Subject: Tethered robot for mapping fissures

Hello,

We survey volcanoes under contract and build our own field equipment. Our next work is in cooled fissures that people can't enter. We need a small two-wheeled robot on a 30 m tether that maps the walls while our crew drives it from the rim. We'll make two a year.

It must carry what we already own: a depth camera (a bar 180 x 25 x 35 mm, 150 g, USB), an infrared distance sensor with ear holes 37 mm apart, two 70 lumen headlamps (face 56 x 42 mm, own batteries), an inertial unit, and an infrared thermometer that sees the rock below. The tether is a 1.6 mm steel line on a thimble, with USB, 12 V and network cords beside it. We'll make a dust cover for the instruments later, so leave two fixing points on top.

The fissures are narrow: at most 270 mm wide and 200 mm high, and 1.8 kg without the tether. It should do 0.5 m/s on the level and climb 25 degrees unaided; we haul it up anything steeper. Allow for 300 N on the line from any side, with the robot free or a wheel wedged, 1,200 N on one wheel in a short fall, and 300 N on its side in a landing. A descent lasts half an hour, five minutes of it hard driving.

Rock and air reach 40 °C. The dust is fine and abrasive, and must not get to the motors or batteries. We have to charge it, and cut its drives by hand, without opening it.

Aim for 5,000 dollars each in parts and shop time, without our instruments.

We have a general machine shop, printers and an electronics bench. Our usual suppliers do castings, mouldings, sheet metal, welding, gears, heat treatment, grinding, plating and rubber.

Regards,
Field Equipment

## Design

**What the wheels must push against**

At the 1.8 kg limit the robot weighs 17.7 N, so a 25 degree slope takes 17.7 x sin 25 = 7.5 N at the rims. The height limit allows wheels of 175 mm over their grips, so each wheel needs 0.33 N m.

With two wheels, the body turns over instead of the wheels unless something reacts that torque. A body hung low could do it. At 0.39 N m a wheel, which is what my drive gives, a 1.2 kg body would have to hang 0.78 / (1.2 x 9.81) = 66 mm below the axle. That puts its centre of mass about 21 mm over the rock. I use a tail instead. It touches down 163 mm behind the axle, where the same torque is only 4.8 N. The steel line has to end somewhere strong behind the wheels, so the tail takes it too.

The camera is 180 mm long and the robot may be 270 mm wide, so the camera lies along the axle, between the wheels. The drive goes into a round core of 38 mm under it, with two motors end to end.

**A wheel that falls**

The 1,200 N on one wheel shapes the whole drive. A wheel on the gearmotor's own 3 mm shaft would bend it at once. Each wheel therefore gets its own 8 mm shaft in two bushes 19 mm apart. The wheel's middle overhangs the outer bush by 41 mm: 1,200 x 41 = 49 N m, which is 990 MPa in a 7.96 mm journal. Stainless 420 at 48 HRC bears 1,300.

The outer bush takes 1,200 x 60 / 19 = 3,790 N and the inner one 2,590 N. A ball bearing of 8 mm bore that fits the core's 15 mm end bore is good for well under 1 kN standing, so I use wrapped composite bushes, at 60 and 160 MPa against 250. The bearing seats in the core see about 44 MPa, which is too much for a printed one. The housings are 6061 aluminium, cut from solid, since two a year won't pay for a casting pattern.

Torque has to get from shaft to wheel. A cross pin would put a hole where the plain shaft already sees about 720 MPa, and the hole would roughly double that. A bought bellows coupler clamps on without a hole. It could not carry the wheel's bending, so the shaft runs on through it, and the wheel's stub axle rides on the shaft. With 0.15 mm of float each way, side knocks go to solid stops and the bellows carries torque only.

**Torque, teeth and slip**

A 13 x 50 mm brushed gearmotor gives 0.25 N m, short of 0.33. A spur pair of 14 and 28 teeth doubles it. At 0.78 A the motor gives 0.23 N m, and after about 15% of losses 0.39 N m reaches the wheel, or 4.5 N at the rim. The pair also moves the motor 10.5 mm behind the axle, which frees the axle line for the inner bush and leaves room in front of the motors for two flat cells.

In a fall the rock can twist the wheel against a 200:1 train. The gear therefore sits on an 8 degree cone and slips at 0.65 N m, above the 0.5 N m peak drive torque and below the coupler's 1.5. Cone and plate together have a friction arm of 38 mm, so at a friction of 0.08 the disc springs must press with about 210 N. Friction in grease varies, so each clutch is set on the bench by torque.

The pinion's teeth push with 0.25 / 0.0035 / cos 20 = 76 N. A bronze trunnion in the end wall supports the pinion under its teeth, so the gearhead is not bent.

There are no encoders or brakes. The depth frames give position, the line holds the robot, and both omissions serve the price.

**Keeping dust out**

The core splits into a deep rear housing and a shallow front one on an O-ring. Each shaft leaves through a bearing nose with a lip seal facing outward. The stop is a key with a magnet in a blind hole: it holds a reed switch closed through 0.8 mm of aluminium, so the switch needs no opening in the wall. Pulling it cuts the drives. The charging lead hangs outside, behind a diode that keeps its plug dead.

Drive commands come by radio, so no tether cord enters the core. Instrument data goes up the tether, with USB on a chain of active cables, three of 10 m and one of 5 m.

Two 300 mAh cells in series give 7.4 V. Five minutes at rated torque takes 2 x 0.78 x 6 / 7.4 = 1.26 A, or 105 mAh. Half an hour of electronics at 0.15 A takes another 75.

**Wheels that grip and can be replaced**

Each disc is 8 mm polyurethane with 36 hardened hooks potted in its rim, one every 15 mm. Casting the discs round their hooks would need a mould for four a year, so they are milled from plate. A laser-cut acrylic adapter stiffens each disc. Both bolt to the 50 mm flange of a 7075 stub axle. A rim wedged while the crew hauls at 45 degrees takes 212 N across it, or 18 N m at the flange, which I estimate at 200 MPa against 500. With the wheel held in a crack and the line straight aside, it is 300 x 0.166 = 50 N m, or about 555 MPa.

**The harness stays out of the haul**

One PLA printing holds lamps, distance sensor, camera and USB hub; two printed clamps hold the camera down and carry the instrument board. Milling that shape would take far more shop time, against the price aim. PLA must not carry the line, so the tail's four M3 screws pass through metal spacers in the harness and clamp metal on metal.

The tail is 6061, 10 mm thick. With 300 N sideways on the eye, the 19 mm deep section near its root sees 300 x 146 / 318 = 138 MPa, and the section through the farther tie hole about as much. A pull up and aside at once brings that to an estimated 170, against 240.

**Putting it together**

Each motor is screwed to its plate and lowered into the rear housing. Brackets, interface board and cells follow. The trunnions, set clutches and noses go in from the ends, and the front half closes with no wire to undo. The harness slides on from the side and is held by the tail; then come instruments and wheels. With its wheel and coupler off, a clutch comes out behind its nose while the core stays closed. Changing cells means taking the right wheel and antenna, the key, the tail and the harness off, which I accept because they charge in place.

**Against the email**

- Width 270 mm: met, 241 over the wheel screws. Height 200 mm: met, 175.
- Mass 1.8 kg: my budget is 1,386 g, but the pieces add up to an estimated 1,545 g. Inside the limit on paper; to be weighed.
- Speed 0.5 m/s: met, 0.64 at 70 rpm.
- Climbing 25 degrees: to be tested forwards, missed backwards. The rims give 8.9 N; at 1,545 g the slope takes 6.4, which leaves 2.5 for the dragging tail and tether. At a friction of 0.5 the tail's 4.8 N takes 2.4 of that, so the tether's drag must be measured and the gearing lowered to suit. In hard reverse the tail can lift and the body turn over, so it should back out gently. Backing up that slope takes 6.4 x 0.0875 = 0.56 N m, which the body, about 0.95 kg without the wheels, holds only with its centre of mass 0.56 / (0.95 x 9.81) = 60 mm behind the axle; it lies nearer. The controller therefore limits reverse torque to four fifths of what lifts the tail on the level, as found on the finished robot. Whether that is enough to back out over rubble is to be tested; may your line help it up backwards?
- 300 N haul: tail and its screws (about 1.6 kN each at worst, where class 8.8 bears 2.9) met by calculation. The stub axle is missed in a crack: its flange and sleeve must be thicker. The acrylic adapter has less margin still, so it is missed there too: it must be made of aluminium, and then tested. Over an edge the line should stand at least 50 degrees above the ground, or the tail can jam. Nobody should lean over the rim to hold it there, so a bought rescue tripod (not in the model yet) stands astride the fissure with a 200 mm pulley 2 m up. That keeps the angle within 2 / tan 50 = 1.7 m of the plumb line. The pulley turns the haul round, so it must bear 2 x 300 = 600 N. Its groove is 50 mm wide, as a USB repeater with the line and the other cords beside it takes about 28.
- 1,200 N on a wheel: bushes and plain journal met. The shaft's thread, collar and pilot see up to 930 MPa before their notches count, which must be worked out. Nose first, the inner bush pulls 1.3 kN on each of its plate's two M2 screws, about 625 MPa, so they are class 12.9, which yields at 1,080. They, the core's end walls and the plastic wheel parts need a drop test.
- 300 N on its side: the load runs through solid stops to the nose. The printed hub is to be tested.
- Descent: about 180 of 300 mAh, plus what gentle driving takes in the other 25 minutes; to be tested. Above 0.29 A on average, it needs larger cells.
- 30 m: met by length. With 30 m below the rim, 2 m up to the pulley and 2 m down to the crew, the line is 34 m. The cords must lie 1% longer, which is 34 x 1.01 = 34.3 m. Three USB cables of 10 m would be 4.3 m short, so a fourth of 5 m brings the chain to 35. With the robot's own hub that makes five hubs in a row, the most that USB 2 allows, so no other hub may stand before the laptop. The 10 m cables also exceed USB 2's 5 m between hubs. The chain is to be tested; if it fails, an optical cable must replace it. Radio round a bend in rock is to be tested.
- 40 °C: PLA softens from about 55 °C, so heat under the lamps and cover is to be tested, and the harness printed in ABS if need be. So is heat in the core, where the cells bear 60 °C.
- Dust: motors and cells are sealed in; the seals are to be tested. The instrument board is bare until your cover is on.
- Instruments, charging and two cover points: met; hand stop: open. The inertial unit sits above the network jack on the instrument board; I took it to be a common breakout of 21 x 16 mm, and the thermometer to see 10 degrees, as at 35 it would see the USB hub, so please check yours. Turning hooks can cut a hand that reaches for the key, so a cord leads from the key to the clip at the tail's end, 47 mm behind the hooks. Whether it snags, and whether it draws the key well at a slant, is to be tested; if it fails, it needs a guide.
- 5,000 dollars: not costed, so quotes are needed before release, and the tripod adds to it. The printed harness, plate-cut discs, bought gearmotors and missing encoders serve it.

The model that follows has nothing that lets it back up a 25 degree slope unaided. I won't release it before you have answered about that.

design.py (build123d, millimetres) builds the pieces and their assembly, and ends with product, the parts list, where each made piece names the folder of its shop programs. Its other words: bodies: what moves as one, the first standing still; joins: how the copies of a body hold; joints: a tree, each at 0 in the pose drawn; holds_by: the pair that keeps a setting, or hand, or load; stops: copies that meet at the end of a range; couples: gears, screws, belts and cables; followers: pushed along until they touch; rolls: how it runs on the floor; cables: drawn only; order: each copy with the way it comes from, and how far; show: about six seconds of the product at work; comes_out: pulls right out; along: threaded on before the wire is fixed; yearly: how many are made in a year; spec: the ratings, loads, sizes and flows of such a product; drives: what moves each axis; tolerances: datums, sizes and fits that matter, by piece. Part 1 of 3:

FILE: design.py
"""Sizes are measured from the middle of the axle: x along it, y toward the tail, z up."""

import functools
import math

from build123d import *


AXLE_H = 87.5
SIDES = (-1, 1)

# Wheel
DISC_D, DISC_T, DISC_X = 170, 8, 107
LIGHT_HOLES, LIGHT_HOLE_D, LIGHT_HOLE_R = 6, 30, 54
RING_HOLES, RING_R, RING_PHASE, WHEEL_SCREWS = 16, 20, 11.25, 4
HOOKS, HOOK_W, HOOK_T, HOOK_R, HOOK_BEND, HOOK_CLAW = 36, 3.5, 0.8, 1.2, 60, 1.5
HOOK_ROOT, HOOK_EYE_D, HOOK_EYE_AT, HOOK_SLOT = 5, 1.5, 1.8, 1  # potted in the rim
ADAPTER_D, ADAPTER_T = 120, 5
WINDOWS, WINDOW_IN, WINDOW_OUT, WINDOW_ANGLE, WINDOW_CORNER, WINDOW_PHASE = 7, 29, 52, 27, 1, 3
BOSS_D, BOSS_BORE, BOSS_L, BOSS_PLAY = 25, 19, 16, 0.4
FLANGE_D, FLANGE_T, BOSS_FLOOR = 50, 3, 7
STUB_D, STUB_BODY_D, STUB_ROOT, STUB_PLAY, STUB_LEAD, GLUE_GAP = 10, 16, 0.8, 0.02, 0.3, 0.1
COUPLER_D, COUPLER_L, COUPLER_HUB, COUPLER_FOLDS, COUPLER_SCREW_Y, COUPLER_SEAT = 19, 21, 6.5, 5, 7, 2.5
DISC_TURN = {-1: 50, 1: 70}
ADAPTER_STEP = 15  # the ring hole that takes the adapter's first screw
ADAPTER_X = DISC_X - ADAPTER_T
COUPLER_X = ADAPTER_X - FLANGE_T - COUPLER_L
M16_CLEAR, M2_CLEAR, M25_CLEAR, M3_CLEAR = 1.8, 2.2, 2.7, 3.4
WASHER_T = 0.5
M2, M3, M4, M5 = (2, 1.6), (3, 2.5), (4, 3.3), (5, 4.2)  # thread and tapping drill

# Drive core, outside
CORE_D, LENS_X, LENS_D = 38, -6.5, 13
CORE_END, SPLIT_Y, EDGE_BREAK, LEAD_IN = 74, -9.3, 0.4, 0.3
CORE_R = CORE_D / 2

# Drive: 100:1 planetary head and 28:14 spur stage, 200:1 in all
MODULE, PINION_TEETH, GEAR_TEETH, SHIFT, BACKLASH = 0.5, 14, 28, 0.3, 0.05
MOTOR_Y = MODULE * (PINION_TEETH + GEAR_TEETH) / 2
MOTOR_D, MOTOR_L, GEARHEAD_L, MOTOR_X, MOTOR_SHAFT_D, MOTOR_SHAFT_L = 13, 50, 20, 53, 3, 7
MOTOR_PILOT_D, FACE_SCREW_R, FACE_THREAD, TAG_R, TAG_L, TAG_TURN = 6, 4.75, 3.2, 3.5, 1.5, 45
CRADLE_D, MOTOR_PAD_T = 13.7, 0.5  # only its plate places a motor: cradle and bracket stand off it, and steady it through foam
PINION_X, PINION_HUB_D, PINION_HUB_L, PINION_W, PINION_BORE, CROSS_PIN_D, CROSS_PIN_L = 56, 5.8, 3, 5.5, 3.01, 1, 5
TRUNNION_TIP, TRUNNION_PLAY, TRUNNION_SHANK_D, TRUNNION_SHANK_L, BEDDING = 60.3, 0.02, 4, 8, 0.2
GEAR_X, GEAR_W, CONE_D, CONE_ANGLE, CONE_SPARE, CLUTCH_FLAT = 58.5, 6, 8.3, 8, 0.3, 3.5
PLATE_D, PLATE_T, PLATE_PLAY, PLATE_KEY = 12.5, 0.8, 0.3, 0.6
CLUTCH_D, CLUTCH_PITCH, CLUTCH_NUT_AF, CLUTCH_NUT_T = 6, 0.5, 8, 2
SPRINGS, SPRING_BORE, SPRING_T, SPRING_FREE, SPRING_SET = 3, 6.2, 0.5, 0.85, 0.68  # DIN 2093 B 12.5 in series: 210 N from 0.5 of travel
PILOT_D, PILOT_L, PILOT_PLAY, COLLAR_D, COLLAR_T, JOURNAL_D, JOURNAL_PLAY, SHAFT_ROOT = 4, 4.7, 0.03, 12, 0.6, 8, 0.04, 0.3
SEAL_LEAD_L, SEAL_LEAD_ANGLE = 2.2, 20  # ISO 6194 lead-in, the only edge that the seal's lip passes
THRUST_T, THRUST_BORE, COLLAR_WASHER_D, WHEEL_PLAY, AXLE_WASHER = 0.5, 8.5, 14, 0.15, (4.3, 12, 1)
MOUNT_T, MOUNT_FLANGE_T, MOUNT_PLAY, MOUNT_Z, MOUNT_NOTCH, MOUNT_ROOM = 5, 2.5, 0.03, 10.5, 12.6, 0.1  # the motor plate
MOUNT_PLACE = 0.015  # each of its sides, and each wall of the bay beside it, is held within this
PILOT_BUSH_D, PILOT_BUSH_L, BUSH_D, BUSH_L = 5.5, 4, 10, 8  # ISO 3547 bushes, sold oversize for an H7 seat
NOSE_X, NOSE_D, NOSE_PLAY, NOSE_BORE, NOSE_FLANGE_D, NOSE_FLANGE_T, NOSE_BOSS_D, NOSE_SCREW_Z = 66, 15, 0.02, 8.5, 26, 1.5, 17, 10.7
NOSE_RING_X, NOSE_RING_D, NOSE_RING_W, NOSE_RING_CORD = 71, 13.5, 1.4, 1
SEAL_D, SEAL_W, SEAL_SEAT, SEAL_TIGHT, LIP_TIGHT = 12, 3, 3.1, 0.15, 0.3
SHEET_T, SHEET_R, BRACKET_BEND, BRACKET_Z, BRACKET_X, BRACKET_W, BRACKET_PITCH = 0.5, 0.5, 45, 12.7, 25, 16, 11
CELL_L, CELL_W, CELL_T, CELL_EDGE, CELL_X, PAD_T = 31.5, 20, 6, 1.8, 31.25, 0.5  # 1.1 of air behind the pad lets the pouch swell
HOLDER_TOP, HOLDER_EAR_IN, HOLDER_EAR_Z, HOLDER_SIDE, HOLDER_DEEP, HOLDER_WINDOW = (16, 47.5), 9.7, 7.5, (18, 44), 4.5, (18, 10)
COLLAR_X = GEAR_X + GEAR_W + CONE_SPARE
PLATE_X = GEAR_X - PLATE_T
CLUTCH_NUT_X = PLATE_X - SPRINGS * SPRING_SET - CLUTCH_NUT_T
THREAD_X = MOTOR_X + 0.2
CROSS_PIN_X = PINION_X + PINION_HUB_L / 2
NOSE_END = COUPLER_X - THRUST_T
SHAFT_END = ADAPTER_X + BOSS_FLOOR + WHEEL_PLAY  # its washer stops the wheel outward
MOUNT_SCREW_X = MOTOR_X - MOUNT_T / 2

# Rear housing
BAY_X, BAY_Z, BAY_FLOOR, BAY_CORNER, MILL_CORNER, CRADLE_CORNER = 65, 13, 7, 3.2, 2.2, 3
POST_Y, POST_Z, SHELF_Y, INNER_POST = -5, 8.8, 3.2, (9.5, 14.5)
OUTER_POST = MOTOR_X + MOUNT_FLANGE_T  # the motor plate stops against it
GROOVE_OFFSET, GROOVE_W, GROOVE_DEPTH, GASKET_D = 1.7, 1.7, 0.9, 1.2
SCREW_Z, INTERFACE_SCREW_X = 10.7, 5.2
JOINT_X, JOINT_Z, JOINT_SEAT_Y, JOINT_BORE, DOWEL_Z, DOWEL_DEPTH = 70.5, 12, -11.5, 4.2, 7.8, 3.5
PORT_X, PORT_Z, PORT_Y, PORT_SPOT, PORT_D, TAIL_SCREW_X, TAIL_SPOT, ANTENNA_STUD = 60, 11.2, 13.2, 5, 3.2, 9, 6.4, 6
M2_THREAD, M2_DRILL, M3_THREAD, M3_DRILL, M4_THREAD, M4_DRILL = 4.6, 5.4, 7.2, 8.2, 8.5, 10  # hole depths
KEY_HOLE, KEY_HOLE_D, KEY_DEPTH = (62.5, -11.7), 4.1, 17.4  # flat-bottomed, behind a wall of 0.8
PLUNGER_Y, PLUNGER_THREAD, PLUNGER_DRILL = 10, 15.5, 16.7  # tapped on past the key's hole
CUP_POCKET = (4.6, 3, 3.5)  # keeps the solder cups of the charging contacts 0.8 off the metal
CHARGE_DEPTH = PORT_Y - POST_Y - CUP_POCKET[2] + 0.5
DOWEL_D, DOWEL_L, DOWEL_SLIP, DOWEL_DRILL, REAMER_ROOM = 2, 8, 2.03, 1.9, 0.6
LID_DOWEL_DEPTH = DOWEL_L - DOWEL_DEPTH + 0.2
BRACKET_HOLES = [(s * (BRACKET_X + k * BRACKET_PITCH / 2), t * SCREW_Z) for s in SIDES for k in SIDES for t in SIDES]
MOUNT_HOLES = [(s * MOUNT_SCREW_X, t * SCREW_Z) for s in SIDES for t in SIDES]
HOLDER_HOLES = [(s * sum(INNER_POST) / 2, t * SCREW_Z) for s in SIDES for t in SIDES]
INTERFACE_HOLES = [(0, SCREW_Z)] + [(s * INTERFACE_SCREW_X, -SCREW_Z) for s in SIDES]  # one above and two below: the board fits one way only
JOINT_HOLES = [(s * JOINT_X, t * JOINT_Z) for s in SIDES for t in SIDES]
DOWEL_HOLES = [(s * JOINT_X, DOWEL_Z) for s in SIDES]  # both above the axle: upside down, the front half stops on them before the boards meet
NOSE_HOLES = [(0, t * NOSE_SCREW_Z) for t in SIDES]
TAIL_HOLES = [(s * TAIL_SCREW_X, t * PORT_Z) for s in SIDES for t in SIDES]
ANTENNA_HOLES = [(s * PORT_X, PORT_Z) for s in SIDES]
CHARGE_HOLE = (-PORT_X, -PORT_Z)

# Front housing
LID_END = CORE_END - 0.2  # it slides in between the flanges of the bearing noses
LID_Z, LID_FLOOR, MAIN_Y, LID_POST_W, LID_POST_IN = (12.7, 12.2), -13, -9.8, 6, 6
MAIN_SCREW_X, MAIN_SCREW_Z, MAIN_END_X, MAIN_THREAD, MAIN_DRILL = 24, 8.8, 55, 3.6, 4.3
EYE_BAY, EYE_BAY_Y, EYE_BORE, PANE_Y, PANE_T, VENT_X, VENT_D = 11, -15, 8, -16.4, 1, 14, 1.5
MAIN_HOLES = [(s * MAIN_SCREW_X, t * MAIN_SCREW_Z) for s in SIDES for t in SIDES] + [(s * MAIN_END_X, 0) for s in SIDES]

# Boards
THIN_BOARD, BOARD_T = 1, 1.6
INTERFACE_X, INTERFACE_Z, INTERFACE_ARMS, INTERFACE_NOTCH = 13, 8.4, (3.2, 7.8), (4.4, -4.8)
LEAD_SOCKET_X, CELL_SOCKET_Z, MOTOR_SOCKET_Z, LEAD_SOCKET_H, LEAD_PLUG_H = 8, 5.9, -5.45, 6, 8
CELL_SOCKET, CELL_PITCH, MOTOR_SOCKET, MOTOR_PITCH = (7.5, 3.8), 2.5, (5.9, 4.5), 2  # JST EH and JST PH: neither plug fits the other's socket
CELL_PIN, MOTOR_PIN, STACK_PIN = (0.64, 1), (0.5, 0.75), (0.5, 0.8)  # the square tail and its hole
CELL_PIN_OFF, MOTOR_PIN_OFF = 0.3, 0.55  # from the middle of the socket; both kinds are turned with their pins away from the motors
TAIL_CLIP = 1.5  # tails are clipped this far behind the board, 1.7 clear of the motors; unclipped they would be 1.0 clear
REED_AT = (58.3, -9.9)  # one end lies under the key's magnet
MAIN_L, MAIN_W, STACK_SOCKET_H, STACK_BAR = 129, 24.6, 4.3, 6.5
PIN_D, PIN_PITCH, CONTACT_BLOCK = 0.9, 2, (6, 2.2, 2.2)  # sprung pins that press on the main board's back
BOARD_L, BOARD_BOTTOM, BOARD_TOP, BOARD_SCREW_X, BOARD_SCREW_Z, SPACER_L = 94, 15, 52, 43.5, (18.5, 48.5), 2
JACK_Z, JACK_H, JACK_PEG, JACK_PEG_D, SENSOR_SOCKET = 24, 16.5, (5.72, -1.77), 3.25, (-18, 19.5)  # RJ45 and JST PH
THERMOMETER_AT = (-41, 43)  # it looks down at the rock, past the end of the USB hub
INERTIAL_AT = (17, 42)
BOARD_HOLES = [(s * BOARD_SCREW_X, z) for s in SIDES for z in BOARD_SCREW_Z]
BOARD_MID = (BOARD_BOTTOM + BOARD_TOP) / 2

# Depth camera and distance sensor
BAR_L, BAR_H, BAR_DEEP, BAR_EDGE, BAR_FRONT = 180, 25, 35, 3, -10
PROJECTOR_X, BASELINE, COLOUR_X, DISH_DEPTH, GLASS_D, PILOT_AT = -31, 75, 17, 4, 9, (-37, 6.5)
DISH_D, DISH_SLOPE, PROJECTOR_DISH, WAIST_X, WAIST_R, WAIST_DEPTH = 20, 4.5, 24, (-27, 16), (14, 11), 2.5
HINGE_X, HINGE_Y, HINGE_D = (-14, 7), -6.5, 3.6
BAR_LEAD_X, BAR_PLAY = 76, 0.2
RANGER_X, RANGER_Y, RANGER_Z, RANGER_PITCH, RANGER_EAR_T, RANGER_PLUG = -61, -21, 39.5, 37, 1.5, (13, 4.8)

# Harness, clamps and lamps
FACE_Y, DECK_Z, DECK_T, DECK_X, GAP_X, BLOCK_BOTTOM = -25, 23, 3.5, 84, (-21, 8.5), {-1: -13, 1: -18}
STEP_X, STEP_DEEP, STEP_DROP = 24, 8, 1.5
SADDLE_PLAY, BLOCK_BACK, BRIDGE_Z, BACK_X, BACK_FRONT, BACK_BOTTOM = 0.3, -10, 10, 43, 9, -16
TAPPER_PILOT, M3_INSERT, M25_INSERT, INSERT_DEPTH = 2.3, 4, 3.5, 5.2
HOOP_T, HOOP_BACK, HOOP_TIP, LIP_X, LIP = 2.5, 8, 82.5, (48, 76), 2
RANGER_POST_W, RANGER_POST_T, RANGER_POST_TOP, RANGER_SILL = 6.5, 9, 43, 28
ARM_X, ARM_T, ARM_FRONT, EAR_X, CLAMP_T, STUD_D, STUD_TOP = (28.5, 41.5), 4.5, -6, 47.5, 4.8, 11, 58
CLAMP_SCREW_Z = (10, -11)  # above and below the USB hub
LAMP_X, LENS_Y, LENS_SEAT, LENS_CROWN, LENS_CURVE = 62, 1, 15.5, 25, 65
LAMP_PAD, LAMP_FOOT_Z = (40, 24, 1.5), 2  # a lamp peels off its pad for new cells
LAMP_ROWS = [(2, 25.5, -15, 21.5), (4.5, 27.5, -17, 24), (8.5, 28, -17.3, 24.5), (12.5, 26.7, -16.8, 23), (16.5, 24.3, -15.8, 20), (20, 21, -14.3, 16), (22.5, 16.5, -12, 12.5)]  # depth, half width, bottom, top
LAMP_FULL, LAMP_TAPER = (0.62, 0.48), 0.2
LENS_RIM = [(0, 10.5), (9, 9.6), (14.5, 6.5), (19, 5), (22.6, 3.5), (24, 0)]
LAMP_SEAM, LAMP_SEAM_W, LENS_OVAL, LENS_RINGS, SIDE_LED_X, SIDE_LED_R = 5, 0.6, 12.5, (7.5, 4.5), 17, 2.6
BUTTON_AT, BUTTON_TILT, BUTTON_L, BUTTON_FOOT, BUTTON_W, BUTTON_CORNER = (0, 21.2, 14.6), 52, 30, 24, 8.5, 2.8
TAPE_T, TAPE_BOTTOM, TAPE_DROP, TAPE_X = 0.2, 2, 5.5, (-80, -38.5)
BAR_Z = DECK_Z + BAR_H / 2
BACK_Y = BAR_FRONT + BAR_DEEP + BAR_PLAY
BOARD_Y = BACK_Y + CLAMP_T + SPACER_L
ARM_MID = sum(ARM_X) / 2
RANGER_HOLES = [(RANGER_X + s * RANGER_PITCH / 2, RANGER_Z) for s in SIDES]
CLAMP_HOLES = [(s * ARM_MID, z) for s in SIDES for z in CLAMP_SCREW_Z]

# USB hub, tail and switch key
HUB_L, HUB_W, HUB_T, HUB_Y, HUB_Z, TIE_X, RACK_W, TIE_SLOT = 70, 26, 14, 52, 0, 20, 12, (3.6, 2)
HUB_JACK_X, HUB_PORT_Y, HUB_LEAD_Y = -12.5, 4, -8.2
SLEEVE_D, SLEEVE_PLAY = 6, 0.2  # spacers through the harness: the tail's screws clamp metal only
ROOT_W, ROOT_H, ROOT_T, RIB_AT = 25, 30, 7, (38, -9)
TAIL_T, TAIL_SLOPE, TAIL_END, TAIL_TIP_R, TAIL_NECK, TAIL_CORNER = 10, 25, 163, 8, 9.5, 5.5
EYE_D, EYE_T, THIMBLE_AT = 7, 4, 5.7
CLIP_AT, CLIP_SCREW_Y = -26, -1.8  # along the tail from its eye, and above it
BOOSTER_L, BOOSTER_W, BOOSTER_T, BOOSTER_AT, BOOSTER_Y, TAIL_TIE_AT, TAIL_TIE_HOLE = 40, 18, 11, -95, 7, (-87, -65), 3.4
KEY_D, KEY_L, KEY_LEAD, KEY_HEAD_D, KEY_HEAD_L, KEY_EYE_D, KEY_EYE_AT = 4, 17.2, (0.2, 0.7), 5, 9, 2.5, 6.5
KEY_GROOVE_D, KEY_GROOVE_W, KEY_RING_R, MAGNET_D, MAGNET_BORE, MAGNET_L = 2.8, 2, 5.4, 3, 3.05, 8
PLUNGER_L, PLUNGER_BALL_D, PLUNGER_STROKE, PLUNGER_NOSE = 9, 2.5, 0.8, 2.1  # the nose is set this far from the key's axis
CHARGE_PLUG_AT = (-70, 25, -61)
ROOT_Y = BACK_Y + ROOT_T
KEY_GROOVE_AT = PORT_Y - PLUNGER_Y

# P-clip 9 x 12
CLIP_D, CLIP_W, CLIP_T, CLIP_LINER, CLIP_BEND, CLIP_HOLE = 9, 12, 0.8, 1.5, 1.5, 5.3
CLIP_REACH, CLIP_END, CLIP_RUN, CLIP_ARC, CLIP_WIDE = 13, 19, 5, 283, 14.4
CLIP_AXIS, CLIP_LEGS = CLIP_D / 2 + CLIP_LINER + CLIP_T, 2 * CLIP_T + 0.2

UP = (Align.CENTER, Align.CENTER, Align.MIN)
DOWN = (Align.CENTER, Align.CENTER, Align.MAX)
CUT = Mode.SUBTRACT


def polar(r, degrees):
    return r * math.cos(math.radians(degrees)), r * math.sin(math.radians(degrees))


def front(x, y, z, turn=0):
    """A place whose z looks forward."""
    return Plane((x, y, z), (1, 0, 0), (0, -1, 0)).location * Rot(0, 0, turn)


def rear(x, y, z, turn=0):
    """A place whose z looks toward the tail."""
    return Plane((x, y, z), (-1, 0, 0), (0, 1, 0)).location * Rot(0, 0, turn)


def outward(side, x, turn=0, y=0):
    """A place on the axle whose z looks out to that side; turn counts from the rear, upward."""
    return Plane((side * x, y, 0), (0, 1, 0), (side, 0, 0)).location * Rot(0, 0, side * turn)


def block(xs, ys, zs, mode=Mode.ADD):
    with Locations(tuple(sum(span) / 2 for span in (xs, ys, zs))):
        Box(*(abs(b - a) for a, b in (xs, ys, zs)), mode=mode)


def patch(xs, ys, mode=Mode.ADD):
    with Locations((sum(xs) / 2, sum(ys) / 2)):
        Rectangle(abs(xs[1] - xs[0]), abs(ys[1] - ys[0]), mode=mode)


def bore(d, depth):
    Cylinder(d / 2, depth, align=DOWN, mode=CUT)


def drilled(d, depth):
    bore(d, depth)
    with Locations(Location((0, 0, -depth), (180, 0, 0))):
        Cone(d / 2, 0, 0.18 * d, align=UP, mode=CUT)


def lead_in(d):
    Cone(d / 2, d / 2 + LEAD_IN, LEAD_IN, align=DOWN, mode=CUT)


def tapped(d, core, thread, depth):
    bore(d, thread)
    drilled(core, depth)


def turned(*points):
    """A body of revolution about z from its half section of (radius, z)."""
    with BuildPart() as part:
        with BuildSketch(Plane.XZ):
            with BuildLine():
                Polyline(*points, close=True)
            make_face()
        revolve(axis=Axis.Z)
    return part.part


def circles(part, d, z):
    """The round edges of that diameter at that height."""
    return [e for e in part.edges().filter_by(GeomType.CIRCLE) if abs(2 * e.radius - d) < 1e-3 and abs(e.arc_center.Z - z) < 1e-3]


# ---------------------------------------------------------------- wheels

def hook_tip():
    """The claw's outer corner, with the shank along x."""
    radius = HOOK_R + HOOK_T
    across, along = polar(HOOK_CLAW, HOOK_BEND)
    return (DISC_D / 2 + radius * math.sin(math.radians(HOOK_BEND)) + across, HOOK_R + HOOK_T / 2 - radius * math.cos(math.radians(HOOK_BEND)) + along)


HOOK_ANGLES = [k * 360 / HOOKS - math.degrees(math.atan2(*hook_tip()[::-1])) for k in range(HOOKS)]
SLOT_REACH = HOOK_ROOT - 0.2  # to the middle of a slot's round end


def hook_places():
    return [Rot(0, 0, angle) * Pos(DISC_D / 2, 0, 0) for angle in HOOK_ANGLES]


@functools.cache
def make_rim_hook():
    with BuildPart() as hook:
        with BuildSketch():
            with BuildLine():
                shank = Line((-HOOK_ROOT, 0), (0, 0))
                bend = JernArc(shank @ 1, shank % 1, HOOK_R + HOOK_T / 2, HOOK_BEND)
                PolarLine(bend @ 1, HOOK_CLAW, HOOK_BEND)
            trace(line_width=HOOK_T)
        extrude(amount=HOOK_W, dir=(0, 0, 1))
        with Locations(front(HOOK_EYE_AT - HOOK_ROOT, -HOOK_T, HOOK_W / 2)):
            bore(HOOK_EYE_D, 2 * HOOK_T)  # the resin runs through it and keys the hook
    return hook.part


@functools.cache
def make_wheel_disc():
    with BuildPart() as disc:
        Cylinder(DISC_D / 2, DISC_T, align=UP)
        Hole((BOSS_D + BOSS_PLAY) / 2)
        with PolarLocations(LIGHT_HOLE_R, LIGHT_HOLES):
            Hole(LIGHT_HOLE_D / 2)
        with PolarLocations(RING_R, RING_HOLES, RING_PHASE):
            Hole(M3_CLEAR / 2)
        with BuildSketch(), Locations(*hook_places()):
            SlotCenterToCenter(2 * SLOT_REACH, HOOK_SLOT)
        extrude(amount=HOOK_W, mode=CUT)
    return disc.part


def adapter_outline():
    with BuildSketch() as window:
        with BuildLine():
            outer = CenterArc((0, 0), WINDOW_OUT, -WINDOW_ANGLE / 2, WINDOW_ANGLE)
            inner = CenterArc((0, 0), WINDOW_IN, -WINDOW_ANGLE / 3, WINDOW_ANGLE * 2 / 3)
            Line(inner @ 0, outer @ 0)
            Line(inner @ 1, outer @ 1)
        make_face()
        fillet(window.vertices(), WINDOW_CORNER)
    with BuildSketch() as plate:
        Circle(ADAPTER_D / 2)
        Circle((BOSS_D + BOSS_PLAY) / 2, mode=CUT)
        with PolarLocations(0, WINDOWS, WINDOW_PHASE):
            add(window.sketch, mode=CUT)
    return plate.sketch


def make_wheel_adapter():
    with BuildPart() as adapter:
        extrude(adapter_outline(), ADAPTER_T)
        with PolarLocations(RING_R, WHEEL_SCREWS):
            Hole(M3_CLEAR / 2)
    return adapter.part


def make_wheel_hub():
    """Glued over the stub axle's body, it centres adapter and disc. z = 0 lies on the stub axle's flange."""
    with BuildPart() as hub:
        Cylinder(BOSS_D / 2, BOSS_L, align=UP)
        with Locations((0, 0, BOSS_L)):
            bore(BOSS_BORE, BOSS_L - BOSS_FLOOR)
        rims = hub.edges().filter_by(GeomType.CIRCLE).group_by(Axis.Z)
        chamfer(rims[0] + rims[-1], EDGE_BREAK)
        Hole(STUB_BODY_D / 2 + GLUE_GAP)
        chamfer(circles(hub, STUB_BODY_D + 2 * GLUE_GAP, 0), STUB_ROOT)
    return hub.part


STUB_L = FLANGE_T + COUPLER_L - COUPLER_HUB - WHEEL_PLAY


def make_stub_axle():
    """The wheel is bolted to its flange: 212 N across the rim is 18 N m, and 200 MPa there, where the alloy bears 500. Its sleeve rides on the wheel shaft
    right through the bellows, and stops on the coupler's inner hub, so the bellows carries only the torque. z = 0 is the face that takes the adapter."""
    with BuildPart() as stub:
        Cylinder(FLANGE_D / 2, FLANGE_T, align=DOWN)
        Cylinder(STUB_BODY_D / 2, BOSS_FLOOR, align=UP)
        Cylinder((STUB_D - STUB_PLAY) / 2, STUB_L, align=DOWN)
        fillet(circles(stub, STUB_BODY_D, 0), STUB_ROOT)
        Hole(JOURNAL_D / 2)
        chamfer(stub.faces().sort_by(Axis.Z)[0].edges() + circles(stub, STUB_BODY_D, BOSS_FLOOR) + circles(stub, FLANGE_D, -FLANGE_T), STUB_LEAD)
        with PolarLocations(RING_R, WHEEL_SCREWS):
            Hole(M3_CLEAR / 2)
    return stub.part


COUPLER_SCREWS = [Location((COUPLER_SEAT, COUPLER_SCREW_Y, z), (0, 90, 0)) for z in (COUPLER_HUB / 2, COUPLER_L - COUPLER_HUB / 2)]


def make_bellows_coupler():
    fold = (COUPLER_L - 2 * COUPLER_HUB) / COUPLER_FOLDS
    with BuildPart() as coupler:
        with BuildSketch(Plane.XZ):
            patch((JOURNAL_D / 2, COUPLER_D / 2), (0, COUPLER_HUB))
            patch((STUB_D / 2, COUPLER_D / 2), (COUPLER_L - COUPLER_HUB, COUPLER_L))
            patch((6, 6.5), (COUPLER_HUB, COUPLER_L - COUPLER_HUB))
            with Locations(*[(7.65, COUPLER_HUB + (k + 0.5) * fold) for k in range(COUPLER_FOLDS)]):
                SlotOverall(3.2, 0.55 * fold)
        revolve(axis=Axis.Z)
        for span in ((0, COUPLER_HUB - 1), (COUPLER_L - COUPLER_HUB + 1, COUPLER_L)):
            block((-0.4, 0.4), (0, COUPLER_D), span, CUT)
        with Locations(*COUPLER_SCREWS):
            Cylinder(2.05, COUPLER_D, align=UP, mode=CUT)
            bore(M2_CLEAR, COUPLER_SEAT)
            bore(2, COUPLER_D)
    return coupler.part


# ---------------------------------------------------------------- core housings

def bay_outline(level):
    """The rear housing's bay: 0 at its mouth, 1 between the posts, 2 behind the board's shelf."""
    with BuildSketch() as bay:
        Rectangle(2 * BAY_X, 2 * BAY_Z)
        for s in SIDES if level else ():
            for t in SIDES:
                patch((s * OUTER_POST, s * BAY_X), (t * POST_Z, t * BAY_Z), CUT)
                patch((s * INNER_POST[0] * (level == 1), s * INNER_POST[1]), (t * POST_Z, t * BAY_Z), CUT)
        if level:
            fillet([v for v in bay.vertices() if abs(v.Y) > POST_Z + 1 or abs(v.X) > BAY_X - 1], MILL_CORNER)
        else:
            fillet(bay.vertices(), BAY_CORNER)
    return bay.sketch


def cradle_outline():
    with BuildSketch() as cradle:
        RectangleRounded(2 * BAY_X, CRADLE_D, CRADLE_CORNER)
    return cradle.sketch


def cup_pocket_outline():
    with BuildSketch() as pocket:
        with Locations(CHARGE_HOLE):
            SlotOverall(*CUP_POCKET[:2])
    return pocket.sketch


def round_the_bay(gap):
    with BuildSketch() as outline:
        RectangleRounded(2 * (BAY_X + gap), 2 * (BAY_Z + gap), BAY_CORNER + gap)
    return outline.sketch


@functools.cache
def make_rear_housing():
    with BuildPart() as housing:
        Cylinder(CORE_R, 2 * CORE_END, rotation=(0, 90, 0))
        Cylinder(NOSE_D / 2, 2 * CORE_END, rotation=(0, 90, 0), mode=CUT)
        chamfer(housing.edges().filter_by(GeomType.CIRCLE), EDGE_BREAK)
        block((-CORE_END, CORE_END), (-CORE_R, SPLIT_Y), (-CORE_R, CORE_R), CUT)
        for level, floor in enumerate((POST_Y, SHELF_Y, BAY_FLOOR)):
            with BuildSketch(Plane.XZ.offset(-SPLIT_Y)):
                add(bay_outline(level))
            extrude(amount=SPLIT_Y - floor, mode=CUT)
        with BuildSketch(Plane.XZ.offset(-SPLIT_Y)):  # lead-in round the mouth
            add(round_the_bay(LEAD_IN))
        extrude(amount=-LEAD_IN, taper=45, mode=CUT)
        with BuildSketch(Plane.XZ.offset(-MOTOR_Y)):  # one cradle for both motors
            add(cradle_outline())
        extrude(amount=MOTOR_Y - BAY_FLOOR, mode=CUT)
        with BuildSketch(Plane.XZ.offset(-MOTOR_Y)):
            add(cradle_outline())
            split(bisect_by=Plane.XZ, keep=Keep.BOTTOM)
        revolve(axis=Axis((0, MOTOR_Y, 0), (1, 0, 0)), revolution_arc=-180, mode=CUT)
        with BuildSketch(Plane.XZ.offset(-POST_Y)):
            add(cup_pocket_outline())
        extrude(amount=-CUP_POCKET[2], mode=CUT)
        with BuildSketch(Plane.XZ.offset(-SPLIT_Y)):
            add(round_the_bay(GROOVE_OFFSET + GROOVE_W / 2))
            add(round_the_bay(GROOVE_OFFSET - GROOVE_W / 2), mode=CUT)
        extrude(amount=-GROOVE_DEPTH, mode=CUT)
        for holes, y in ((BRACKET_HOLES + MOUNT_HOLES, BAY_FLOOR), (INTERFACE_HOLES, SHELF_Y), (HOLDER_HOLES, POST_Y), (JOINT_HOLES, SPLIT_Y)):
            with Locations(*[front(x, y, z) for x, z in holes]):
                tapped(*M2, M2_THREAD, M2_DRILL)
        with Locations(*[front(x, SPLIT_Y, z) for x, z in DOWEL_HOLES]):
            bore(DOWEL_D, DOWEL_DEPTH)
            lead_in(DOWEL_D)
            drilled(DOWEL_DRILL, DOWEL_DEPTH + REAMER_ROOM)
        for holes, d in (((*TAIL_HOLES, KEY_HOLE), TAIL_SPOT), ((*ANTENNA_HOLES, CHARGE_HOLE), PORT_SPOT)):
            with Locations(*[rear(x, CORE_R, z) for x, z in holes]):
                bore(d, CORE_R - PORT_Y)
        with Locations(*[rear(x, PORT_Y, z) for x, z in TAIL_HOLES]):
            tapped(*M3, M3_THREAD, M3_DRILL)
        with Locations(*[rear(x, PORT_Y, z) for x, z in ANTENNA_HOLES]):
            tapped(*M3, M3_THREAD, PORT_Y - POST_Y + 1)
        with Locations(rear(CHARGE_HOLE[0], PORT_Y, CHARGE_HOLE[1])):
            drilled(PORT_D, CHARGE_DEPTH)
        with Locations(rear(KEY_HOLE[0], PORT_Y, KEY_HOLE[1])):
            bore(KEY_HOLE_D, KEY_DEPTH)
        with Locations(Pos(0, 0, KEY_HOLE[1]) * outward(1, CORE_END, y=PLUNGER_Y)):
            tapped(*M4, PLUNGER_THREAD, PLUNGER_DRILL)
        with Locations(*[outward(s, CORE_END) for s in SIDES]):
            with Locations(*NOSE_HOLES):
                tapped(*M2, M2_THREAD, M2_DRILL)
            with Locations((MOTOR_Y, 0)):
                bore(TRUNNION_SHANK_D + 2 * BEDDING, TRUNNION_SHANK_L)
                bore(MOTOR_SHAFT_D + 2 * BEDDING, CORE_END - BAY_X)
    return housing.part


def lid_outline(level):
    """The front housing's pocket: 0 round the main board, 1 between the posts under it."""
    with BuildSketch() as pocket:
        Rectangle(2 * BAY_X, 2 * LID_Z[level])
        for s in SIDES if level else ():
            patch((s * (MAIN_END_X - LID_POST_W / 2), s * BAY_X), (-LID_POST_W / 2, LID_POST_W / 2), CUT)
            for t in SIDES:
                patch((s * MAIN_SCREW_X - LID_POST_W / 2, s * MAIN_SCREW_X + LID_POST_W / 2), (t * LID_POST_IN, t * LID_Z[level]), CUT)
        fillet([v for v in pocket.vertices() if abs(v.Y) > LID_Z[level] - 1 or abs(v.X) > BAY_X - 1], MILL_CORNER)
    return pocket.sketch


def eye_bay_outline():
    with BuildSketch() as bay:
        with Locations((LENS_X, 0)):
            RectangleRounded(EYE_BAY, EYE_BAY, MILL_CORNER)
    return bay.sketch


@functools.cache
def make_front_housing():
    with BuildPart() as housing:
        Cylinder(CORE_R, 2 * LID_END, rotation=(0, 90, 0))
        block((-LID_END, LID_END), (SPLIT_Y, CORE_R), (-CORE_R, CORE_R), CUT)
        for outline, floor in ((lid_outline(0), MAIN_Y), (lid_outline(1), LID_FLOOR), (eye_bay_outline(), EYE_BAY_Y)):
            with BuildSketch(Plane.XZ.offset(-SPLIT_Y)):
                add(outline)
            extrude(amount=SPLIT_Y - floor, mode=CUT)
        with BuildSketch(Plane.XZ.offset(-SPLIT_Y)):  # lead-in for the main board
            RectangleRounded(2 * (BAY_X + LEAD_IN), 2 * (LID_Z[0] + LEAD_IN), MILL_CORNER + LEAD_IN)
        extrude(amount=LEAD_IN, taper=45, mode=CUT)
        with Locations(front(LENS_X, -CORE_R, 0)):
            bore(LENS_D, CORE_R + PANE_Y)
            bore(EYE_BORE, CORE_R)
        with Locations(front(VENT_X, -CORE_R, 0)):
            bore(VENT_D, CORE_R)
        with Locations(*[front(x, -CORE_R, z) for x, z in JOINT_HOLES]):
            bore(JOINT_BORE, CORE_R + JOINT_SEAT_Y)
            bore(M2_CLEAR, CORE_R)
        with Locations(*[rear(x, SPLIT_Y, z) for x, z in DOWEL_HOLES]):
            bore(DOWEL_SLIP, LID_DOWEL_DEPTH)
            lead_in(DOWEL_SLIP)
            drilled(DOWEL_DRILL, LID_DOWEL_DEPTH + REAMER_ROOM)
        with Locations(*[rear(x, MAIN_Y, z) for x, z in MAIN_HOLES]):
            tapped(*M2, MAIN_THREAD, MAIN_DRILL)
    return housing.part


def make_gasket():
    with BuildPart() as gasket:
        with BuildSketch(Plane.YZ):
            with Locations((BAY_Z + GROOVE_OFFSET, GASKET_D / 2)):
                Circle(GASKET_D / 2)
        sweep(path=round_the_bay(GROOVE_OFFSET).wire())
    return gasket.part


def pane_outline():
    with BuildSketch() as pane:
        Circle(LENS_D / 2 - 0.1)
    return pane.sketch


def make_core_window():
    with BuildPart() as window:
        extrude(pane_outline(), PANE_T)
    return window.part


# ---------------------------------------------------------------- drive

def tip_radius(teeth, shift):
    return MODULE * (teeth / 2 + 1 + shift)


def gear_outline(teeth, shift):
    """Involute teeth of 20 degrees, the first one on the x axis."""
    pitch, pressure = MODULE * teeth / 2, math.radians(20)
    base, tip, root = pitch * math.cos(pressure), tip_radius(teeth, shift), pitch - MODULE * (1.25 - shift)
    involute = lambda a: math.tan(a) - a
    thickness = MODULE * (math.pi / 2 + 2 * shift * math.tan(pressure)) - BACKLASH
    half = lambda r: math.degrees(thickness / (2 * pitch) + involute(pressure) - involute(math.acos(min(base / r, 1))))
    radii = [base + (tip - base) * (k / 4) ** 1.5 for k in range(5)]
    with BuildSketch() as outline:
        with BuildLine():
            for at in (k * 360 / teeth for k in range(teeth)):
                for s in SIDES:
                    Line(polar(root, at + s * half(base)), polar(base, at + s * half(base)))
                    Spline(*[polar(r, at + s * half(r)) for r in radii])
                CenterArc((0, 0), tip, at - half(tip), 2 * half(tip))
                CenterArc((0, 0), root, at + half(base), 360 / teeth - 2 * half(base))
        make_face()
    return outline.sketch


def flatted(d, flat):
    """A round of diameter d with a flat at that distance from its middle."""
    with BuildSketch() as section:
        Circle(d / 2)
        patch((flat, d), (-d, d), CUT)
    return section.sketch


PINION_L = PINION_HUB_L + PINION_W


def make_pinion():
    """One bore, ground through, is pinned on the motor's shaft and runs on the trunnion, which stands under the teeth and takes their 76 N."""
    with BuildPart() as pinion:
        Cylinder(PINION_HUB_D / 2, PINION_HUB_L, align=UP)
        with BuildSketch(Plane.XY.offset(PINION_HUB_L)):
            add(gear_outline(PINION_TEETH, SHIFT))
        extrude(amount=PINION_W, dir=(0, 0, 1))
        Hole(PINION_BORE / 2)
        with Locations((0, 0, PINION_L), Rot(180, 0, 0)):
            lead_in(PINION_BORE)
        with Locations((0, 0, CROSS_PIN_X - PINION_X)):
            Cylinder(CROSS_PIN_D / 2, 2 * PINION_HUB_D, rotation=(0, 90, 0), mode=CUT)
    return pinion.part


TRUNNION_D, TRUNNION_L = PINION_BORE - TRUNNION_PLAY, CORE_END - TRUNNION_TIP


def make_pinion_trunnion():
    """It goes in when the motor is screwed down, centres itself in the pinion, and is bedded there in filled epoxy, with the core on end. Its hole leaves it
    0.2 all round, where motor plate and housing stray by 0.13 at most, so it forces nothing on the gearhead. z = 0 is its tip."""
    with BuildPart() as trunnion:
        Cylinder(TRUNNION_D / 2, TRUNNION_L, align=UP)
        with Locations((0, 0, TRUNNION_L)):
            Cylinder(TRUNNION_SHANK_D / 2, TRUNNION_SHANK_L, align=DOWN)
        chamfer(circles(trunnion, TRUNNION_D, 0), LEAD_IN)
    return trunnion.part


def cone_d(x):
    """The clutch's cone at that place on the axle."""
    return CONE_D + 2 * (x - GEAR_X) * math.tan(math.radians(CONE_ANGLE))


def make_clutch_gear():
    """Hard steel on hard steel, greased: 790 MPa on the flanks at the motor's rated torque, where they bear 1100.
    Its bore is the clutch's cone, which with the plate gives a friction arm of 38: the 0.65 N m at which it slips takes 210 N at a friction of 0.08,
    170 N at 0.10 and 285 N at 0.06, from springs rated 293 N. It is run in and set on the bench; 0.05 more of settling costs 8%."""
    with BuildPart() as gear:
        extrude(gear_outline(GEAR_TEETH, -SHIFT), GEAR_W, dir=(0, 0, 1))
        Cone(CONE_D / 2, cone_d(GEAR_X + GEAR_W) / 2, GEAR_W, align=UP, mode=CUT)
    return gear.part


def plate_outline():
    with BuildSketch() as plate:
        Circle(PLATE_D / 2)
        add(flatted(CONE_D + PLATE_PLAY, CLUTCH_FLAT + PLATE_PLAY / 2), mode=CUT)
    return plate.sketch


def make_clutch_plate():
    with BuildPart() as plate:
        extrude(plate_outline(), PLATE_T)
    return plate.part


SHAFT_START, THREAD_END, CONE_X, FLAT_END = THREAD_X - PILOT_L, PLATE_X - (SPRINGS - 0.5) * SPRING_SET, GEAR_X - PLATE_KEY, GEAR_X + CONE_SPARE
SEAL_LEAD = SEAL_LEAD_L * math.tan(math.radians(SEAL_LEAD_ANGLE))


def make_wheel_shaft():
    """Hardened to 48 HRC, where it bears 1300 MPa. 1200 N on the wheel, a fall of 0.2 to 0.5 m on that wheel alone, is 990 MPa in the journal and 930 or less
    in cone, thread and pilot; it is 60 MPa on the outer bush and 160 on the inner, which bear 250. z = 0 is where the cone meets the collar."""
    start, thread_from, cone_from, flat_to, end = (x - COLLAR_X for x in (SHAFT_START, THREAD_X, CONE_X, FLAT_END, SHAFT_END))
    pilot, journal = PILOT_D - PILOT_PLAY, JOURNAL_D - JOURNAL_PLAY
    with BuildPart() as shaft:
        for d, low, high in ((pilot, start, thread_from), (CLUTCH_D, thread_from, cone_from), (COLLAR_D, 0, COLLAR_T), (journal, COLLAR_T, end - SEAL_LEAD_L)):
            with Locations((0, 0, low)):
                Cylinder(d / 2, high - low, align=UP)
        Cone(cone_d(CONE_X) / 2, cone_d(COLLAR_X) / 2, -cone_from, align=DOWN)
        with Locations((0, 0, end)):
            Cone(journal / 2, journal / 2 - SEAL_LEAD, SEAL_LEAD_L, align=DOWN)
        fillet(circles(shaft, pilot, thread_from) + circles(shaft, CLUTCH_D, cone_from) + circles(shaft, journal, COLLAR_T), SHAFT_ROOT)
        chamfer(circles(shaft, pilot, start) + circles(shaft, CLUTCH_D, thread_from), LEAD_IN)
        block((CLUTCH_FLAT, COLLAR_D), (-COLLAR_D, COLLAR_D), (cone_from, flat_to), CUT)
        with Locations((0, 0, end)):
            tapped(*M4, M4_THREAD, M4_DRILL)
    return shaft.part


NOSE_L, NOSE_SPIGOT = NOSE_END - NOSE_X, CORE_END - NOSE_X


def make_bearing_nose():
    """Carries the outer bush and the seal, and closes the bore through which the clutch goes in, and comes out to be set again. z = 0 is its inner end."""
    with BuildPart() as nose:
        Cylinder((NOSE_D - NOSE_PLAY) / 2, NOSE_SPIGOT, align=UP)
        with Locations((0, 0, NOSE_SPIGOT)):
            Cylinder(NOSE_FLANGE_D / 2, NOSE_FLANGE_T, align=UP)
            Cylinder(NOSE_BOSS_D / 2, NOSE_L - NOSE_SPIGOT, align=UP)
        chamfer(circles(nose, NOSE_D - NOSE_PLAY, 0) + circles(nose, NOSE_FLANGE_D, NOSE_SPIGOT + NOSE_FLANGE_T) + circles(nose, NOSE_BOSS_D, NOSE_L), EDGE_BREAK)
        Hole(NOSE_BORE / 2)
        for face, d, depth in ((Rot(180, 0, 0), BUSH_D, BUSH_L), (Pos(0, 0, NOSE_L), SEAL_D, SEAL_SEAT)):
            with Locations(face):
                bore(d, depth)
                lead_in(d)
        with BuildSketch(Plane.XZ):
            patch((NOSE_RING_D / 2, NOSE_D / 2), [NOSE_RING_X - NOSE_X + s * NOSE_RING_W / 2 for s in SIDES])
        revolve(axis=Axis.Z, mode=CUT)
        with Locations(*NOSE_HOLES):
            Hole(M2_CLEAR / 2)
    return nose.part


def mount_body_outline(recess=True):
    """The motor plate's body fits between the walls of the bay, on its floor."""
    with BuildSketch() as body:
        patch((POST_Y, BAY_FLOOR), (MOUNT_PLAY - BAY_Z, BAY_Z - MOUNT_PLAY))
        if recess:
            with Locations((MOTOR_Y, 0)):
                Circle(MOTOR_D / 2 + MOUNT_ROOM, mode=CUT)
    return body.sketch


def mount_flange_outline():
    """The motor plate's flange reaches back into the cradle, and is notched for the clutch nut."""
    tongue, shoulder = MOTOR_D / 2 - MOUNT_ROOM, BAY_FLOOR - MILL_CORNER
    with BuildSketch() as flange:
        patch((POST_Y, shoulder), (-MOUNT_Z, MOUNT_Z))
        patch((shoulder, MOTOR_Y), (-tongue, tongue))
        fillet([v for v in flange.vertices() if abs(v.X - shoulder) < 0.1 and abs(v.Y) < MOTOR_D / 2], MILL_CORNER)
        with Locations((MOTOR_Y, 0)):
            Circle(tongue)
        with Locations((POST_Y, 0)):
            SlotCenterToCenter(-2 * POST_Y, MOUNT_NOTCH, mode=CUT)
    return flange.sketch


FACE_HOLES = [(MOTOR_Y, t * FACE_SCREW_R) for t in SIDES]


def make_motor_plate():
    """Takes the gearhead by its pilot and two face screws, and the wheel shaft's inner bush. z = 0 is the gearhead's face."""
    with BuildPart() as plate:
        extrude(mount_body_outline(), MOUNT_T, dir=(0, 0, -1))
        extrude(mount_flange_outline(), MOUNT_FLANGE_T, dir=(0, 0, 1))
        bore(PILOT_BUSH_D, MOUNT_T)
        lead_in(PILOT_BUSH_D)
        with Locations((MOTOR_Y, 0, MOUNT_FLANGE_T)):
            bore(MOTOR_PILOT_D, MOUNT_FLANGE_T)
        with Locations(*FACE_HOLES):
            Hole(M16_CLEAR / 2)
        with Locations(*[Location((BAY_FLOOR, t * SCREW_Z, -MOUNT_T / 2), (0, 90, 0)) for t in SIDES]):
            bore(M2_CLEAR, BAY_FLOOR - POST_Y)
    return plate.part


def bracket_flank():
    """The straight length between a bracket's foot and its crown."""
    angle = math.radians(BRACKET_BEND)
    return (CRADLE_D / 2 * math.cos(angle) - (MOTOR_Y - BAY_FLOOR) - (SHEET_R + SHEET_T) * (1 - math.cos(angle))) / math.sin(angle)


def bracket_heel():
    """Where a foot ends and its bend begins."""
    angle = math.radians(BRACKET_BEND)
    return (CRADLE_D / 2 + SHEET_R + SHEET_T) * math.sin(angle) + bracket_flank() * math.cos(angle)


def make_motor_bracket():
    with BuildPart() as bracket:
        with BuildSketch(Plane.YZ):
            with BuildLine():
                run = Line((-BRACKET_Z, SHEET_T / 2), (-bracket_heel(), SHEET_T / 2))
                run = JernArc(run @ 1, run % 1, SHEET_R + SHEET_T / 2, BRACKET_BEND)
                run = PolarLine(run @ 1, bracket_flank(), BRACKET_BEND)
                run = JernArc(run @ 1, run % 1, (CRADLE_D + SHEET_T) / 2, -2 * BRACKET_BEND)
                run = PolarLine(run @ 1, bracket_flank(), -BRACKET_BEND)
                run = JernArc(run @ 1, run % 1, SHEET_R + SHEET_T / 2, BRACKET_BEND)
                Line(run @ 1, (BRACKET_Z, SHEET_T / 2))
            trace(line_width=SHEET_T)
        extrude(amount=BRACKET_W / 2, both=True)
        with GridLocations(BRACKET_PITCH, 2 * SCREW_Z, 2, 2):
            Hole(M2_CLEAR / 2)
    return bracket.part


HOLDER_HEEL = CELL_W / 2 + PAD_T - SHEET_R


def holder_outline(sides=0):
    """The holder's top, with its two sides laid flat to that length."""
    with BuildSketch() as plate:
        patch(HOLDER_TOP, (-HOLDER_HEEL, HOLDER_HEEL))
        for t in SIDES:
            patch((HOLDER_EAR_IN, HOLDER_SIDE[0] - 1), (t * HOLDER_EAR_Z, t * BRACKET_Z))
            patch((HOLDER_SIDE[1] + 1, MOTOR_X), (t * HOLDER_EAR_Z, t * BRACKET_Z))
            if sides:
                patch(HOLDER_SIDE, (t * HOLDER_HEEL, t * (HOLDER_HEEL + sides)))
            for x, way in zip(HOLDER_SIDE, SIDES):
                patch((x, x + way), (t * (HOLDER_HEEL - 0.8), t * BRACKET_Z), CUT)
        with Locations(*[(x, z) for x, z in HOLDER_HOLES + MOUNT_HOLES if x > 0]):
            Circle(M2_CLEAR / 2, mode=CUT)
        with Locations((CELL_X, 0)):
            SlotOverall(*HOLDER_WINDOW, mode=CUT)
    return plate.sketch


def make_cell_holder():
    with BuildPart() as holder:
        extrude(holder_outline(), SHEET_T)
        for t in SIDES:
            with BuildSketch(Plane.YZ.offset(HOLDER_SIDE[0])):
                with BuildLine():
                    bend = JernArc((t * HOLDER_HEEL, SHEET_T / 2), (t, 0), SHEET_R + SHEET_T / 2, -t * 90)
                    PolarLine(bend @ 1, HOLDER_DEEP - SHEET_R, -90)
                trace(line_width=SHEET_T)
            extrude(amount=HOLDER_SIDE[1] - HOLDER_SIDE[0], dir=(1, 0, 0))
    return holder.part


def make_switch_key():
    """z = 0 is the shoulder of its head. A sprung ball in its groove keeps it in with about 10 N.
    Its magnet puts 65 ampere-turns along the reed switch, which closes at 15 to 35; with the key out, 1 is left."""
    with BuildPart() as key:
        Cylinder(KEY_HEAD_D / 2, KEY_HEAD_L, align=UP)
        Cylinder(KEY_D / 2, KEY_L, align=DOWN)
        tip = key.faces().sort_by(Axis.Z)[0]
        chamfer(tip.edges(), *KEY_LEAD, reference=tip)
        with BuildSketch(Plane.XZ):
            patch((KEY_GROOVE_D / 2, KEY_D), [s * KEY_GROOVE_W / 2 - KEY_GROOVE_AT for s in SIDES])
        revolve(axis=Axis.Z, mode=CUT)
        with Locations(Location((0, 0, -KEY_L), (180, 0, 0))):
            drilled(MAGNET_BORE, MAGNET_L)
        with Locations((0, 0, KEY_EYE_AT)):
            Cylinder(KEY_EYE_D / 2, 2 * KEY_HEAD_D, rotation=(0, 90, 0), mode=CUT)
    return key.part


# ---------------------------------------------------------------- boards

def interface_outline():
    with BuildSketch() as board:
        Rectangle(2 * INTERFACE_X, 2 * INTERFACE_Z)
        for t, half in zip((1, -1), INTERFACE_ARMS):
            patch((-half, half), (0, t * (BAY_Z - 0.2)))
        patch([s * INTERFACE_NOTCH[0] / 2 for s in SIDES], (INTERFACE_NOTCH[1], -BAY_Z), CUT)  # for the motor leads
        fillet(board.vertices(), 0.8)
    return board.sketch


def main_outline():
    with BuildSketch() as board:
        RectangleRounded(MAIN_L, MAIN_W, 2)
    return board.sketch


def instrument_outline():
    with BuildSketch() as board:
        RectangleRounded(BOARD_L, BOARD_TOP - BOARD_BOTTOM, 1)
    return board.sketch

def bare_board(outline, thickness, holes, d):
    with BuildPart() as board:
        extrude(outline, thickness)
        with Locations(*holes):
            Hole(d / 2)
    return board.part


INSTRUMENT_HOLES = [(x, z - BOARD_MID) for x, z in BOARD_HOLES]


CELL_PINS, MOTOR_PINS = ([(t * pitch / 2, off) for t in SIDES] for pitch, off in ((CELL_PITCH, CELL_PIN_OFF), (MOTOR_PITCH, MOTOR_PIN_OFF)))
STACK_PINS = [(s * PIN_PITCH / 2, (k - 1.5) * PIN_PITCH) for s in SIDES for k in range(4)]
CELL_SOCKETS = [Pos(s * LEAD_SOCKET_X, CELL_SOCKET_Z) for s in SIDES]
MOTOR_SOCKETS = [Pos(s * LEAD_SOCKET_X, MOTOR_SOCKET_Z) * Rot(0, 0, 180) for s in SIDES]


def make_interface_board():
    with BuildPart() as board:
        add(bare_board(interface_outline(), THIN_BOARD, INTERFACE_HOLES, M2_CLEAR))
        for places, pins, (_, d) in ((CELL_SOCKETS, CELL_PINS, CELL_PIN), (MOTOR_SOCKETS, MOTOR_PINS, MOTOR_PIN), ([Pos()], STACK_PINS, STACK_PIN)):
            with Locations(*places), Locations(*pins):
                Hole(d / 2)
    return board.part


def make_main_board():
    return bare_board(main_outline(), THIN_BOARD, MAIN_HOLES, M2_CLEAR)


def make_instrument_board():
    with BuildPart() as board:
        add(bare_board(instrument_outline(), BOARD_T, INSTRUMENT_HOLES, M25_CLEAR))
        with Locations(*[(s * JACK_PEG[0], JACK_Z - BOARD_MID + JACK_PEG[1]) for s in SIDES]):
            Hole(JACK_PEG_D / 2)
    return board.part


# ---------------------------------------------------------------- harness, clamps and tail

@functools.cache
def make_harness():
    hoop_x, hoop_r = (BAR_L - BAR_H) / 2, BAR_H / 2 + SADDLE_PLAY
    rack_top = HUB_Z - HUB_T / 2
    with BuildPart() as harness:
        for s, edge in zip(SIDES, GAP_X):
            block((edge, s * DECK_X), (FACE_Y, BLOCK_BACK), (BLOCK_BOTTOM[s], DECK_Z))
            block((edge, s * DECK_X), (FACE_Y, BACK_Y), (DECK_Z - DECK_T, DECK_Z))
            block((edge, s * BACK_X), (FACE_Y, BACK_Y), (BRIDGE_Z, DECK_Z))
        block((GAP_X[1], STEP_X), (FACE_Y, FACE_Y + STEP_DEEP), (DECK_Z - STEP_DROP, DECK_Z), CUT)  # the right block's inner shoulder lies under the deck
        block((-BACK_X, BACK_X), (BACK_FRONT, BACK_Y), (BACK_BOTTOM, CORE_R))
        with Locations((0, -SADDLE_PLAY, 0)):
            Cylinder(CORE_R + SADDLE_PLAY, BAR_L, rotation=(0, 90, 0), mode=CUT)
        with BuildSketch(Plane.XZ.offset(-HOOP_BACK)):  # hoops round the ends of the depth camera
            with Locations((0, BAR_Z)):
                SlotCenterToCenter(2 * hoop_x, 2 * (hoop_r + HOOP_T))
                SlotCenterToCenter(2 * hoop_x, 2 * hoop_r, mode=CUT)
            patch((-HOOP_TIP, HOOP_TIP), (BAR_Z, STUD_TOP), CUT)
            patch((-hoop_x, hoop_x), (0, BAR_Z), CUT)
        extrude(amount=HOOP_BACK - BAR_FRONT)
        for s in SIDES:
            with BuildSketch(Plane.YZ.offset(s * LIP_X[0])):  # lips that stop the camera at the front
                Polygon((BAR_FRONT - LIP, DECK_Z), (BAR_FRONT + 1.3, DECK_Z), (BAR_FRONT - 0.1, DECK_Z + LIP), (BAR_FRONT - LIP, DECK_Z + LIP), align=None)
            extrude(amount=s * (LIP_X[1] - LIP_X[0]))
        for x, _ in RANGER_HOLES:
            block((x - RANGER_POST_W / 2, x + RANGER_POST_W / 2), (RANGER_Y, RANGER_Y + RANGER_POST_T), (DECK_Z, RANGER_POST_TOP))
        block([x for x, _ in RANGER_HOLES], (RANGER_Y, RANGER_Y + RANGER_POST_T), (DECK_Z, RANGER_SILL))
        for s in SIDES:  # racks for the USB hub, with a slot for each tie
            block((s * TIE_X - RACK_W / 2, s * TIE_X + RACK_W / 2), (BACK_Y, HUB_Y + HUB_W / 2), (BACK_BOTTOM, rack_top))
            block([s * TIE_X + t * TIE_SLOT[0] / 2 for t in SIDES], (HUB_Y - HUB_W / 2 - TIE_SLOT[1], HUB_Y - HUB_W / 2), (BACK_BOTTOM, rack_top), CUT)
        with Locations(*[front(x, RANGER_Y, z) for x, z in RANGER_HOLES]):
            bore(TAPPER_PILOT, RANGER_POST_T)
        with Locations(*[rear(x, BACK_Y, z) for x, z in TAIL_HOLES]):
            bore(SLEEVE_D + SLEEVE_PLAY, BACK_Y)
        with Locations(*[rear(x, BACK_Y, z) for x, z in CLAMP_HOLES]):
            bore(M3_INSERT, INSERT_DEPTH)
    return harness.part


@functools.cache
def make_right_clamp():
    under, back = DECK_Z + BAR_H, BACK_Y + CLAMP_T
    with BuildPart() as clamp:
        block(ARM_X, (BACK_Y, back), (CLAMP_SCREW_Z[1] - 5, under + ARM_T))
        block((ARM_X[0], EAR_X), (BACK_Y, back), (BOARD_BOTTOM, under + ARM_T))
        block(ARM_X, (ARM_FRONT, back), (under, under + ARM_T))
        with Locations((ARM_MID, ARM_FRONT + STUD_D / 2 + 1, STUD_TOP)):  # the stud under a post of the shell
            Cylinder(STUD_D / 2, STUD_TOP - under, align=DOWN)
            bore(TAPPER_PILOT, STUD_TOP - under - 3)
        with Locations(*[rear(ARM_MID, back, z) for z in CLAMP_SCREW_Z]):
            bore(M3_CLEAR, CLAMP_T)
        with Locations(*[rear(BOARD_SCREW_X, back, z) for z in BOARD_SCREW_Z]):
            bore(M25_INSERT, CLAMP_T)
    return clamp.part


def make_left_clamp():
    with BuildPart() as clamp:
        add(make_right_clamp())
        mirror(about=Plane.YZ, mode=Mode.REPLACE)
    return clamp.part


def in_tail(y, z):
    """A point of the side view as the tail has it: from its eye."""
    y, z, (c, s) = y - TAIL_END, z + AXLE_H - TAIL_TIP_R, polar(1, TAIL_SLOPE)
    return y * c - z * s, y * s + z * c


def tail_outline():
    """The underside runs straight into the round tip, so that no heel catches on a rim."""
    c, s = polar(1, TAIL_SLOPE)
    heel = ((BACK_Y - TAIL_END + TAIL_TIP_R * s) / c, -TAIL_TIP_R)
    with BuildSketch() as side:
        Polygon(heel, (0, -TAIL_TIP_R), (0, TAIL_NECK - TAIL_TIP_R), in_tail(*RIB_AT), in_tail(ROOT_Y, ROOT_H / 2), in_tail(BACK_Y, ROOT_H / 2), align=None)
        Circle(TAIL_TIP_R)
        fillet([v for v in side.vertices() if 0 < v.Y < in_tail(*RIB_AT)[1] + 1 and v.X < 0], TAIL_CORNER)
    return side.sketch


def root_outline():
    with BuildSketch() as root:
        Polygon(*[in_tail(y, t * ROOT_H / 2) for y, t in ((BACK_Y, -1), (ROOT_Y, -1), (ROOT_Y, 1), (BACK_Y, 1))], align=None)
    return root.sketch
